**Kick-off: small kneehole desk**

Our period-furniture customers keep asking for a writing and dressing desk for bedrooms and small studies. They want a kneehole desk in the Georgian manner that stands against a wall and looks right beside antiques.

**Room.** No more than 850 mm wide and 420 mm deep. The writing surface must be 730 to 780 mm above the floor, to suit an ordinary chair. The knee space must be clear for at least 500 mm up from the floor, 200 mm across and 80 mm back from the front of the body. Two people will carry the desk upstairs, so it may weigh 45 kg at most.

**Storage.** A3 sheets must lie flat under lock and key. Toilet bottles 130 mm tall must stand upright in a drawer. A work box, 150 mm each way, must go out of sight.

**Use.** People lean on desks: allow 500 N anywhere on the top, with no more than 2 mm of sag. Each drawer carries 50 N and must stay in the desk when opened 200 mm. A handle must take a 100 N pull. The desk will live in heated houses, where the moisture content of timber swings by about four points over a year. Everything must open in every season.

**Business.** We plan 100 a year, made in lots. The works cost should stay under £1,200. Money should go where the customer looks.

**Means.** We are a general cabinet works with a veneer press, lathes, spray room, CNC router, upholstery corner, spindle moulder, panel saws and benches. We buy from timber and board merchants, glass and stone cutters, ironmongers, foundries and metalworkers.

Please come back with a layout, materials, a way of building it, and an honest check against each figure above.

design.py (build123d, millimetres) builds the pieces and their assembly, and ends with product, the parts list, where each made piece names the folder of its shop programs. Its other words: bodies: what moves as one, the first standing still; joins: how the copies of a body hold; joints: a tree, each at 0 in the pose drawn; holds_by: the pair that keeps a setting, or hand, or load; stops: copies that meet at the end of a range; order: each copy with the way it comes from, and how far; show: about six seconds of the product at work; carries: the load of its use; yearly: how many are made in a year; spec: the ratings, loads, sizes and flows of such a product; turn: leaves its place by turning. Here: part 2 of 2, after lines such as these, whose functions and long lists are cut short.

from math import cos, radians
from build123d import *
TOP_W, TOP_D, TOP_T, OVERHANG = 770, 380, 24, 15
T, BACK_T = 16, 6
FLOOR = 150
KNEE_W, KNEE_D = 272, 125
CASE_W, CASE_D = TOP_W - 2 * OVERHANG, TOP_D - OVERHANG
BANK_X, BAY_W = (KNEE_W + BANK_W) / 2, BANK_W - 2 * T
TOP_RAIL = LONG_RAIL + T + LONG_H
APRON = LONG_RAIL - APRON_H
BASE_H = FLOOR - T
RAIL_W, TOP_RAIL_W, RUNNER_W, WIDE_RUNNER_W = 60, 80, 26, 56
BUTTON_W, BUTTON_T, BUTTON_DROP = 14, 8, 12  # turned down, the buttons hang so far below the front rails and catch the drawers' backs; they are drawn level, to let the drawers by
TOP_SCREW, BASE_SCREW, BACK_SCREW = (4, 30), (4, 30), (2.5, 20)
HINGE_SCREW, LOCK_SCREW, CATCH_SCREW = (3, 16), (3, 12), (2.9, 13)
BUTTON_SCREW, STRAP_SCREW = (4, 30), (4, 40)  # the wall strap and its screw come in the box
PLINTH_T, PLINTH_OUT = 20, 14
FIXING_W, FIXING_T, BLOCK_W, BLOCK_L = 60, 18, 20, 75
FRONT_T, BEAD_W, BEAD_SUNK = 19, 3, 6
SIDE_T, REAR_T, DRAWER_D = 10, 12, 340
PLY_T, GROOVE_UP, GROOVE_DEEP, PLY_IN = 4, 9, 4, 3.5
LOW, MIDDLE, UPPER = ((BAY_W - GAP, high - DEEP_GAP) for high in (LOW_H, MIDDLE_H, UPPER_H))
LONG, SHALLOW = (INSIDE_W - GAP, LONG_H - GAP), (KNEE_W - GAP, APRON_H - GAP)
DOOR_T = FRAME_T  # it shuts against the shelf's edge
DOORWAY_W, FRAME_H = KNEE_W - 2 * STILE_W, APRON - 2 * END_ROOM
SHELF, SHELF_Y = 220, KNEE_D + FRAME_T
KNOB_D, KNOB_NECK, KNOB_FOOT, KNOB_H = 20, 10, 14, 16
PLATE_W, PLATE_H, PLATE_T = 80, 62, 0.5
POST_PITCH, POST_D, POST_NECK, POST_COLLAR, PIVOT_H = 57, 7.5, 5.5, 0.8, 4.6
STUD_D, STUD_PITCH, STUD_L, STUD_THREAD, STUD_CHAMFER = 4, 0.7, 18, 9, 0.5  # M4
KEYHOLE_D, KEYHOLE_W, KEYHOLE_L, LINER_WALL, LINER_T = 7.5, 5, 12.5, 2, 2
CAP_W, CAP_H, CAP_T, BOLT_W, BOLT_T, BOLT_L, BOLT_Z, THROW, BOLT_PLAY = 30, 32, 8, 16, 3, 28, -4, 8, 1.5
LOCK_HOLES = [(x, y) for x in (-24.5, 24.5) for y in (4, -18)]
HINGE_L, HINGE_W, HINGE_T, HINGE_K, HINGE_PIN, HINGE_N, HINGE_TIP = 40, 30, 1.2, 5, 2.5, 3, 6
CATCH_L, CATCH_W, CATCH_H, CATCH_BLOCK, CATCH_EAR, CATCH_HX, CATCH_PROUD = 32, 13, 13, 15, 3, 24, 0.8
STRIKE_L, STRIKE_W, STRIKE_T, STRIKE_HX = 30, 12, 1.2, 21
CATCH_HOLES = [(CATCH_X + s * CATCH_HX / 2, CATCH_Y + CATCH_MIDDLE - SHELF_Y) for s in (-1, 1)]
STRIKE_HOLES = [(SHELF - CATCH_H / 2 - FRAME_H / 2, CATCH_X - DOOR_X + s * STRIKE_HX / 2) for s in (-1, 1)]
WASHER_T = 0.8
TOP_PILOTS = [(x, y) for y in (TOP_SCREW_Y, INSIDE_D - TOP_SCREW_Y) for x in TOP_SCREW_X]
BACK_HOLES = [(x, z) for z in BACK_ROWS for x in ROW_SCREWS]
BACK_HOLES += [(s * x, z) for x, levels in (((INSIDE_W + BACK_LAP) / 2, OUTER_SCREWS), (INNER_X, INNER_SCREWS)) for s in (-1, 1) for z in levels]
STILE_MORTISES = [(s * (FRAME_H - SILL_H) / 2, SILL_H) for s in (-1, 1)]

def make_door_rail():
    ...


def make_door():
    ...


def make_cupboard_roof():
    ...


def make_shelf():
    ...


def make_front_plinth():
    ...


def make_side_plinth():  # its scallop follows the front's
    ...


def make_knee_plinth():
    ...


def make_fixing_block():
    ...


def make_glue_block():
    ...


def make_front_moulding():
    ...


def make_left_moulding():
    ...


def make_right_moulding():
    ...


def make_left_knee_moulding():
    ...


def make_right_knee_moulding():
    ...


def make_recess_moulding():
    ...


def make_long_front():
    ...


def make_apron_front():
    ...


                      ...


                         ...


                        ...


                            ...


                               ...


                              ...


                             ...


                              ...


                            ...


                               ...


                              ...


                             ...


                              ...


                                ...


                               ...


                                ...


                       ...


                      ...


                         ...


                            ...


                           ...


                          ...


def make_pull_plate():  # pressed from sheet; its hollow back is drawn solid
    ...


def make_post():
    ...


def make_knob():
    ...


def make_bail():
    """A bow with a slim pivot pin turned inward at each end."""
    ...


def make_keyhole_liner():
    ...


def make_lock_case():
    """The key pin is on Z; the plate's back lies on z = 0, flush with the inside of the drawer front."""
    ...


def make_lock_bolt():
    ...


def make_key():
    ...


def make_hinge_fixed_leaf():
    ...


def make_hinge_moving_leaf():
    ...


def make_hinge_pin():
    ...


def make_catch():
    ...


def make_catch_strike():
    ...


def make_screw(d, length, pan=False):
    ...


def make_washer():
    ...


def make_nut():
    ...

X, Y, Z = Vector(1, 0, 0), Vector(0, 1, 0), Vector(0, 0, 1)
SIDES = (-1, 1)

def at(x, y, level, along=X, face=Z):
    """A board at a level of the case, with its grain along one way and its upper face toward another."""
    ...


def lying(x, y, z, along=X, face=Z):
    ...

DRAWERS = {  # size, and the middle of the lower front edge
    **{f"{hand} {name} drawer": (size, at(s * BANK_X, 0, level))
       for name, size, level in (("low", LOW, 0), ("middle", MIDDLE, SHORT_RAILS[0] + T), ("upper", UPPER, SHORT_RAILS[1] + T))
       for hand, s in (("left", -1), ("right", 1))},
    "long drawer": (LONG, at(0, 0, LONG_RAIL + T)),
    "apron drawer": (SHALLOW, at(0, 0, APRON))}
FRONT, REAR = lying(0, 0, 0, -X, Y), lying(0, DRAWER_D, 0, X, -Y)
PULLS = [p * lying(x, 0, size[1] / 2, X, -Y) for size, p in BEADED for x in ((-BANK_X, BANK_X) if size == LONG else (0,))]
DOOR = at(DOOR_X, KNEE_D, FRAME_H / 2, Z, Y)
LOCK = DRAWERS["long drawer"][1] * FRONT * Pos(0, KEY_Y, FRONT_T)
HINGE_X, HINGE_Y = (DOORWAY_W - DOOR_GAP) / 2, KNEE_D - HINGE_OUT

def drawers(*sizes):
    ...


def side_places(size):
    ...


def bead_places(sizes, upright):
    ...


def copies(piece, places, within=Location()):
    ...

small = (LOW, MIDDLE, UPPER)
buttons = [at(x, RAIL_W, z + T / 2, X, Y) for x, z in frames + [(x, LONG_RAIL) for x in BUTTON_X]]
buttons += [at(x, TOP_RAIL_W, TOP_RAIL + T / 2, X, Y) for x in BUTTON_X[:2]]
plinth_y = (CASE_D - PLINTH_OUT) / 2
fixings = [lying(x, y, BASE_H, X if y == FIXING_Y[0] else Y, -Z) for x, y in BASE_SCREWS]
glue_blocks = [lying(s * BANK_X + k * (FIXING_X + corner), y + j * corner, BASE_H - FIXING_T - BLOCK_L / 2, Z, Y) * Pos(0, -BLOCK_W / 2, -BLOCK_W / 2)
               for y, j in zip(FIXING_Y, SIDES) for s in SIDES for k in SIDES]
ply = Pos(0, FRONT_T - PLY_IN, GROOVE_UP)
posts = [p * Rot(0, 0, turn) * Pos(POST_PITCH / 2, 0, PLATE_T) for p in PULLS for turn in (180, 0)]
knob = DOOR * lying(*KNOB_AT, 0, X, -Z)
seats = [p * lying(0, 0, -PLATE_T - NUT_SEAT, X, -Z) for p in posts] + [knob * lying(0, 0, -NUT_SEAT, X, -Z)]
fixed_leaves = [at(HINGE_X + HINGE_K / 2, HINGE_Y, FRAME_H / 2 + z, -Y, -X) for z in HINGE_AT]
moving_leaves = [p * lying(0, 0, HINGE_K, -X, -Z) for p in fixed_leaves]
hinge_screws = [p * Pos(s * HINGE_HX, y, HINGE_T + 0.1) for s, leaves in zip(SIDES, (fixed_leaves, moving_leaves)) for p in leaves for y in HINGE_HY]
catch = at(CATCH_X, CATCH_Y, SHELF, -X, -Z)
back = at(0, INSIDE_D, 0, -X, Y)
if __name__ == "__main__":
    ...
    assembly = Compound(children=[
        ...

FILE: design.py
        *copies(make_door_rail(), [at(0, KNEE_D, FRAME_H / 2 + z, -X, Y) for z, _ in STILE_MORTISES]),  # Door rail
        at(0, SHELF_Y, SHELF) * make_shelf(),  # Shelf-1
        at(0, SHELF_Y, APRON - T) * make_cupboard_roof(),  # Cupboard roof-1
        DOOR * make_door(),  # Door-1

        *copies(make_front_plinth(), [lying(s * BANK_X, y, 0, -k * X, k * Y) for y, k in ((-PLINTH_OUT, 1), (CASE_D, -1)) for s in SIDES]),  # Front plinth
        *copies(make_side_plinth(), [lying(s * (CASE_W / 2 + PLINTH_OUT), plinth_y, 0, -s * Y, -s * X) for s in SIDES]),  # Side plinth
        *copies(make_knee_plinth(), [lying(s * (KNEE_W / 2 - PLINTH_OUT), plinth_y, 0, s * Y, s * X) for s in SIDES]),  # Knee plinth
        *copies(make_fixing_block(), fixings),  # Fixing block
        *copies(make_glue_block(), glue_blocks),  # Glue block
        *copies(make_front_moulding(), [at(s * BANK_X, 0, -T, -X) for s in SIDES]),  # Front moulding
        at(-CASE_W / 2, CASE_D / 2, -T, Y) * make_left_moulding(),  # Left moulding-1
        at(CASE_W / 2, CASE_D / 2, -T, -Y) * make_right_moulding(),  # Right moulding-1
        at(-KNEE_W / 2, KNEE_D / 2, -T, -Y) * make_left_knee_moulding(),  # Left knee moulding-1
        at(KNEE_W / 2, KNEE_D / 2, -T, Y) * make_right_knee_moulding(),  # Right knee moulding-1
        at(0, KNEE_D, -T, -X) * make_recess_moulding(),  # Recess moulding-1
        *copies(make_low_front(), drawers(LOW), FRONT),  # Low front
        *copies(make_middle_front(), drawers(MIDDLE), FRONT),  # Middle front
        *copies(make_upper_front(), drawers(UPPER), FRONT),  # Upper front
        *copies(make_long_front(), drawers(LONG), FRONT),  # Long front
        *copies(make_apron_front(), drawers(SHALLOW), FRONT),  # Apron front
        *copies(make_low_drawer_side(), side_places(LOW)),  # Low drawer side
        *copies(make_middle_drawer_side(), side_places(MIDDLE)),  # Middle drawer side
        *copies(make_upper_drawer_side(), side_places(UPPER)),  # Upper drawer side
        *copies(make_long_drawer_side(), side_places(LONG)),  # Long drawer side
        *copies(make_apron_drawer_side(), side_places(SHALLOW)),  # Apron drawer side
        *copies(make_low_drawer_back(), drawers(LOW), REAR),  # Low drawer back
        *copies(make_middle_drawer_back(), drawers(MIDDLE), REAR),  # Middle drawer back
        *copies(make_upper_drawer_back(), drawers(UPPER), REAR),  # Upper drawer back
        *copies(make_long_drawer_back(), drawers(LONG), REAR),  # Long drawer back
        *copies(make_apron_drawer_back(), drawers(SHALLOW), REAR),  # Apron drawer back
        *copies(make_small_drawer_bottom(), drawers(*small), ply),  # Small drawer bottom
        *copies(make_long_drawer_bottom(), drawers(LONG), ply),  # Long drawer bottom
        *copies(make_apron_drawer_bottom(), drawers(SHALLOW), ply),  # Apron drawer bottom
        *copies(make_short_bead(), bead_places(small, 0)),  # Short bead
        *copies(make_long_bead(), bead_places([LONG], 0)),  # Long bead
        *copies(make_low_end_bead(), bead_places([LOW], 1)),  # Low end bead
        *copies(make_middle_end_bead(), bead_places([MIDDLE], 1)),  # Middle end bead
        *copies(make_upper_end_bead(), bead_places([UPPER], 1)),  # Upper end bead
        *copies(make_long_end_bead(), bead_places([LONG], 1)),  # Long end bead
        *copies(make_pull_plate(), PULLS),  # Pull plate
        *copies(make_post(), posts),  # Post
        *copies(make_bail(), PULLS, Pos(0, 0, PLATE_T + PIVOT_H)),  # Bail
        knob * make_knob(),  # Knob-1
        *copies(make_washer(), seats),  # Washer
        *copies(make_nut(), seats, Pos(0, 0, WASHER_T)),  # Nut
        LOCK * Pos(0, 0, -FRONT_T) * make_keyhole_liner(),  # Keyhole liner-1
        LOCK * make_lock_case(),  # Lock case-1
        LOCK * make_lock_bolt(),  # Lock bolt-1
        *copies(make_key(), drawers(LONG), Pos(60, 70, GROOVE_UP + PLY_T + KEYHOLE_W / 2 - 0.25)),  # Key
        *copies(make_hinge_fixed_leaf(), fixed_leaves),  # Hinge fixed leaf
        *copies(make_hinge_moving_leaf(), moving_leaves),  # Hinge moving leaf
        *copies(make_hinge_pin(), fixed_leaves),  # Hinge pin
        catch * make_catch(),  # Catch-1
        catch * make_catch_strike(),  # Catch strike-1
        *copies(make_screw(*TOP_SCREW), [at(x, y, TOP_RAIL, X, -Z) for x, y in TOP_PILOTS]),  # Top screw
        *copies(make_screw(*BASE_SCREW), fixings, Pos(0, 0, FIXING_T)),  # Base screw
        *copies(make_screw(*BUTTON_SCREW), buttons, Pos(0, 0, BUTTON_T)),  # Button screw
        *copies(make_screw(*BACK_SCREW), [back * Pos(x, z, BACK_T) for x, z in BACK_HOLES]),  # Back screw
        *copies(make_screw(*HINGE_SCREW), hinge_screws),  # Hinge screw
        *copies(make_screw(*LOCK_SCREW), [LOCK * Pos(x, y) for x, y in LOCK_HOLES]),  # Lock screw
        *copies(make_screw(*LOCK_SCREW), [DOOR * Pos(x, y, DOOR_T + STRIKE_T + 0.3) for x, y in STRIKE_HOLES]),  # Strike screw
        *copies(make_screw(*CATCH_SCREW, pan=True), [at(x, SHELF_Y + y, SHELF - CATCH_EAR, X, -Z) for x, y in CATCH_HOLES]),  # Catch screw
    ])


# The product

def each(name, *numbers):
    return [f"{name}-{n}" for n in numbers]


def run(name, count):
    return each(name, *range(1, count + 1))


def glue(firsts, seconds):
    return [[a, b, "glue"] for a in firsts for b in seconds]


def put(names, way, travel):
    return {"put": list(names), "from": list(way), "travel": travel}

def made(material, finish, *names, **more):
    return {name: {"folder": name.lower().replace(" ", "_"), "material": material, "finish": finish, **more} for name in names}


def bought(what, *names, **more):
    return {name: {"bought": what, **more} for name in names}


def wood_screw(size):
    return "WOOD {}x{}".format(*size)


KINDS = ("Low", "Middle", "Upper", "Long", "Apron")
ANTIQUE = "#57513f brass"
bodies, joins, joints, closed, fitting = {"case": []}, [], [], [], []

for n, (name, (size, place)) in enumerate(DRAWERS.items()):
    kind, k = (KINDS[n // 2], n % 2 + 1) if n < 6 else (KINDS[n - 3], 1)
    pair = (2 * k - 1, 2 * k)
    front, rear, sides = f"{kind} front-{k}", f"{kind} drawer back-{k}", each(f"{kind} drawer side", *pair)
    bottom = f"Small drawer bottom-{n + 1}" if n < 6 else f"{kind} drawer bottom-1"
    steps = [{"put": [bottom]}, put([front], -Y, 10), put([rear], Y, 10), put(sides[:1], -X, 15), put(sides[1:], X, 15)]
    joins += glue(sides, [front, rear]) + glue([bottom], [front, rear])
    joints.append({"name": name, "type": "slide", "on": "case", "moves": name, "at": list(place.position), "axis": [0, -1, 0],
                   "range": [0, DRAWER_D], "comes_out": True})
    closed.append({"joint": name, "at": 0, "between": [front, "Bearer-1" if size == SHALLOW else f"Drawer stop-{2 * n + 1}"]})
    if size != SHALLOW:
        level = each("Short bead", 2 * n + 1, 2 * n + 2) if n < 6 else run("Long bead", 2)
        upright = each(f"{kind} end bead", *pair)
        joins += glue(level + upright, [front])
        steps += [put(level, -Y, 10), put(upright, -Y, 10)]
    if size == LONG:
        joins += glue(["Keyhole liner-1"], [front]) + [["Key-1", bottom, "rests"]]
        steps += [put(["Keyhole liner-1"], -Y, 10), put(["Lock case-1", "Lock bolt-1"], Y, 20), put(run("Lock screw", 4), Y, 15), put(["Key-1"], Z, 80)]
    bodies[name] = [c for step in steps for c in step["put"] if c != "Lock bolt-1"]
    for p in {LONG: (7, 8), SHALLOW: ()}.get(size, (n + 1,)):
        posts, washers, nuts = (each(piece, 2 * p - 1, 2 * p) for piece in ("Post", "Washer", "Nut"))
        bodies[name] += [f"Pull plate-{p}", *posts, *washers, *nuts]
        bodies[f"bail {p}"] = [f"Bail-{p}"]
        joints.append({"name": f"bail {p}", "type": "hinge", "on": name, "moves": f"bail {p}", "axis": [-1, 0, 0], "range": [-2.5, 182.5],
                       "at": list((PULLS[p - 1] * Pos(0, 0, PLATE_T + PIVOT_H)).position), "holds_by": "hand"})
        steps += [put([f"Pull plate-{p}"], -Y, 10),
                  {"group": f"pull {p}", "steps": [{"put": [f"Bail-{p}"]}, put(posts[:1], X, 10), put(posts[1:], -X, 10)]},
                  put([f"@pull {p}"], -Y, 25), put(washers, Y, 12), put(nuts, Y, 12)]
    fitting += [{"group": name, "steps": steps}, put([f"@{name}"], -Y, DRAWER_D + 10)]
    joins += glue(each("Drawer stop", 2 * n + 1, 2 * n + 2), [["Bottom-1", "Bottom-1", *run("Short front rail", 4), "Long front rail-1"][n]]) if n < 7 else []

OUTER, INNER = ["Left side-1", "Right side-1"], ["Left inner side-1", "Right inner side-1"]
STILES, TOP_RAILS = ["Catch stile-1", "Hinge stile-1"], ["Top front rail-1", "Top rear rail-1"]
BOARDS = ["Shelf-1", "Cupboard roof-1"]
joins += glue(OUTER + INNER, ["Bottom-1", "Long front rail-1", "Long rear rail-1"]) + glue(OUTER, TOP_RAILS) + glue(INNER, BOARDS)
joins += glue(["Long front rail-1"], each("Runner", 9, 10) + run("Middle runner", 2)) + glue(TOP_RAILS[:1], ["Kicker-1"])
joins += glue(["Door rail-1"], ["Bottom-1", *STILES]) + glue(["Door rail-2"], ["Cupboard roof-1", *STILES]) + glue(["Recess moulding-1"], ["Bottom-1"])
for n in range(4):
    joins += glue([f"Short front rail-{n + 1}", f"Short rear rail-{n + 1}"], [OUTER[n % 2], INNER[n % 2]])
    joins += glue([f"Short front rail-{n + 1}"], each("Runner", 2 * n + 1, 2 * n + 2))
base = []

for n, (hand, way) in enumerate((("Left", -X), ("Right", X))):
    ends = each("Front plinth", n + 1, n + 3)
    flanks = [f"Side plinth-{n + 1}", f"Knee plinth-{n + 1}"]
    mouldings = [f"Front moulding-{n + 1}", f"{hand} moulding-1", f"{hand} knee moulding-1"]
    corners = [(2 * n + 4 * j + k + 1, ends[j], flanks[(n + k) % 2]) for j in (0, 1) for k in (0, 1)]
    # A bearer crosses the side's grain, and is glued over its front 70 only
    joins += glue([STILES[n], f"Bearer-{n + 1}"], [INNER[n]]) + glue(ends, flanks) + glue(mouldings[:1], mouldings[1:])
    joins += [[a, b, "glue"] for a, b in zip(mouldings, [ends[0], *flanks])]
    for number, *boards in corners:
        joins += glue([f"Fixing block-{number}", f"Glue block-{number}"], boards)
    numbers = [c[0] for c in corners]
    base += [{"group": f"{hand} base", "steps": [{"put": ends[:1]}, put(flanks[:1], way, 30), put(flanks[1:], -way, 30), put(ends[1:], Y, 30),
                                                 put(each("Fixing block", *numbers), Z, 25), put(each("Glue block", *numbers), -Z, BASE_H)]},
             put([f"@{hand} base"], -Z, 30), put(each("Base screw", *numbers), -Z, FLOOR + 10),
             put(mouldings[:1], -Y, 30), put(mouldings[1:2], way, 30), put(mouldings[2:], Z, 30)]

FRAME_SCREWS, DOOR_SCREWS = run("Hinge screw", 4), each("Hinge screw", 5, 6, 7, 8)
bodies["door"] = ["Door-1", "Knob-1", "Washer-17", "Nut-17", "Catch strike-1", *run("Strike screw", 2), *run("Hinge moving leaf", 2), *DOOR_SCREWS]
bodies["bolt"] = ["Lock bolt-1"]
DOOR_SWING, DOOR_AXIS = 108, {"at": [HINGE_X, HINGE_Y, FLOOR + FRAME_H / 2], "axis": [0, 0, 1]}
HANDLE = f"oval plate handle {PLATE_W} x {PLATE_H}, three feathers, {POST_PITCH} centres, M4 posts, antique brass, lacquered"
STUD = [{"male": True, "d": STUD_D, "pitch": STUD_PITCH, "from": [0, 0, STUD_THREAD - STUD_L], "to": [0, 0, -STUD_L]}]

product = {
    "name": "Kneehole desk",
    "yearly": 100,
    "pieces": {
        **made("walnut", "walnut", "Top", "Left side", "Right side", "Left inner side", "Right inner side", "Top front rail", "Long front rail",
               "Short front rail", "Catch stile", "Hinge stile", "Door rail", "Door", "Front plinth", "Side plinth", "Knee plinth",
               *(f"{kind} moulding" for kind in ("Front", "Left", "Right", "Left knee", "Right knee", "Recess")),
               *(f"{kind} front" for kind in KINDS), "Short bead", "Long bead", *(f"{kind} end bead" for kind in KINDS[:4])),
        **made("oak", "oak", "Runner", "Bearer", "Drawer stop", "Turn button", "Fixing block",
               *(f"{kind} drawer {piece}" for kind in KINDS for piece in ("side", "back"))),
        **made("ash", "walnut", "Bottom"),  # hard enough for the lowest drawers to run on; its edge is stained to match
        **made("pine", "pine", "Top rear rail", "Long rear rail", "Short rear rail", "Middle runner", "Kicker", "Shelf", "Cupboard roof", "Glue block"),
        **made("plywood", "plywood", "Back", "Small drawer bottom", "Long drawer bottom", "Apron drawer bottom"),
        **bought(HANDLE, "Pull plate", material="brass", finish=ANTIQUE, grams=18),
        **bought(HANDLE, "Post", material="brass", finish=ANTIQUE, threads=STUD),
        **bought(HANDLE, "Bail", material="brass", finish=ANTIQUE),
        **bought(f"cupboard knob {KNOB_D}, M4 stud, antique brass, lacquered", "Knob", material="brass", finish=ANTIQUE, threads=STUD),
        **bought("flush thread escutcheon 20 x 11.5, antique brass", "Keyhole liner", material="brass", finish=ANTIQUE),
        **bought("half-mortise lever drawer lock 60 x 40, 15 to pin", "Lock case", "Lock bolt", material="brass", finish="brass"),
        **bought("pipe key for the drawer lock", "Key", material="mild steel", finish="steel"),
        **bought("loose-pin butt hinge 40 x 30 x 1.2, ball tips, steel, 5 kg a pair", "Hinge fixed leaf", "Hinge moving leaf", "Hinge pin",
                 material="mild steel", finish=ANTIQUE),  # brass-plated
        **bought("magnetic cupboard catch with its strike, 30 N", "Catch", material="abs", finish="brown plastic", grams=7.5),
        **bought("magnetic cupboard catch with its strike, 30 N", "Catch strike", material="mild steel", finish="zinc steel"),
        **bought("ISO7089 M4", "Washer"), **bought("ISO4032 M4", "Nut"),
        **bought("TAPPING {}x{}".format(*CATCH_SCREW), "Catch screw"),
        **bought(wood_screw(TOP_SCREW), "Top screw"), **bought(wood_screw(BASE_SCREW), "Base screw"), **bought(wood_screw(BACK_SCREW), "Back screw"),
        **bought(wood_screw(BUTTON_SCREW), "Button screw"),
        **bought(wood_screw(HINGE_SCREW), "Hinge screw", finish="brass"), **bought(wood_screw(LOCK_SCREW), "Lock screw", "Strike screw"),
    },
    "bodies": bodies,
    "joins": joins,
    "joints": joints + [
        {"name": "door", "type": "hinge", "on": "case", "moves": "door", **DOOR_AXIS, "range": [0, DOOR_SWING], "holds_by": ["Catch-1", "Catch strike-1"]},
        {"name": "lock", "type": "slide", "on": "long drawer", "moves": "bolt", "at": list(LOCK.position), "axis": [0, 0, 1],
         "range": [0, THROW], "holds_by": ["Lock case-1", "Lock bolt-1"]}],
    "stops": closed + [{"joint": "door", "at": 0, "between": ["Door-1", "Shelf-1"]},
                       {"joint": "door", "at": DOOR_SWING, "between": ["Door-1", INNER[1]]}],
    "order": [
        # The dovetailed shell is closed, squared and left to set first; all else slides into it from behind
        {"put": ["Bottom-1"]}, put(OUTER, Z, 20),
        {"group": "top frame", "steps": [{"put": ["Kicker-1"]}, put(TOP_RAILS[:1], -Y, 30), put(each("Turn button", 8, 9), Y, 20),
                                         put(each("Button screw", 8, 9), Y, 35), put(TOP_RAILS[1:], Y, 30)]}, put(["@top frame"], Z, 30),
        put(["Top-1"], Z, 30), put(run("Top screw", 8), -Z, 40), put(["Long front rail-1"], Y, CASE_D),
        {"group": "door frame", "steps": [{"put": STILES[1:]}, put(run("Hinge fixed leaf", 2), -X, 20), put(FRAME_SCREWS, -X, 20),
                                          put(run("Door rail", 2), -X, 30), put(STILES[:1], -X, 30)]},
        {"group": "cupboard", "steps": [{"put": INNER[:1]}, put(["@door frame"], X, 20), put(BOARDS, X, 20), put(INNER[1:], X, 20),
                                        put(["Bearer-1"], X, 20), put(["Bearer-2"], -X, 20)]}, put(["@cupboard"], Y, CASE_D),
        put(run("Short front rail", 4), Y, CASE_D), put(run("Turn button", 7), Y, CASE_D), put(run("Button screw", 7), Y, CASE_D),
        put(run("Runner", 10) + run("Middle runner", 2), Y, CASE_D),
        put([*run("Short rear rail", 4), "Long rear rail-1"], Y, RAIL_W + 20), put(run("Drawer stop", 14), Z, 10),
        put(["Recess moulding-1"], -Z, 30), *base,
        {"group": "door", "steps": [{"put": ["Door-1"]}, put(["Knob-1"], -Y, 25), put(["Washer-17"], Y, 12), put(["Nut-17"], Y, 12),
                                    put(["Catch strike-1"], Y, 10), put(run("Strike screw", 2), Y, 15),
                                    put(run("Hinge moving leaf", 2), X, 10), put(DOOR_SCREWS, X, 20)]},
        {**put(["@door"], -Y, 160), "turn": {**DOOR_AXIS, "angle": 90}}, put(run("Hinge pin", 2), Z, HINGE_L + 5),  # the door is hung standing open
        put(["Catch-1"], -Z, 20), put(run("Catch screw", 2), -Z, 20),
        put(["Back-1"], Y, 20), put(run("Back screw", len(BACK_HOLES)), Y, 25), *fitting],
    "show": [
        {"move": {"bail 7": 70, "bail 8": 70}, "seconds": 0.5}, {"move": {"long drawer": 200}, "seconds": 1},
        {"move": {"long drawer": 0, "bail 6": 70, "bail 3": 70, "bail 2": 70}, "seconds": 1},
        {"move": {"bail 7": 0, "bail 8": 0, "right upper drawer": 130, "left middle drawer": 180, "right low drawer": 230, "apron drawer": 110}, "seconds": 1.2},
        {"move": {"right upper drawer": 0, "left middle drawer": 0, "right low drawer": 0, "apron drawer": 0, "door": 85}, "seconds": 1.3},
        {"move": {"bail 6": 0, "bail 3": 0, "bail 2": 0, "door": 0}, "seconds": 1}],
    "carries": [{"on": ["Top-1"], "newtons": 500}, {"on": ["Long drawer bottom-1"], "newtons": 50}],
    "spec": {"size": [TOP_W, TOP_D, FLOOR + TOP_RAIL + T + TOP_T],
             "loads": [{"on": "Bail-7", "newtons": 100, "way": [0, 0, -1]},  # a hand's pull, in the bail's own plane
                       {"on": "Knob-1", "newtons": 100, "way": [0, -1, 0]}]},
}
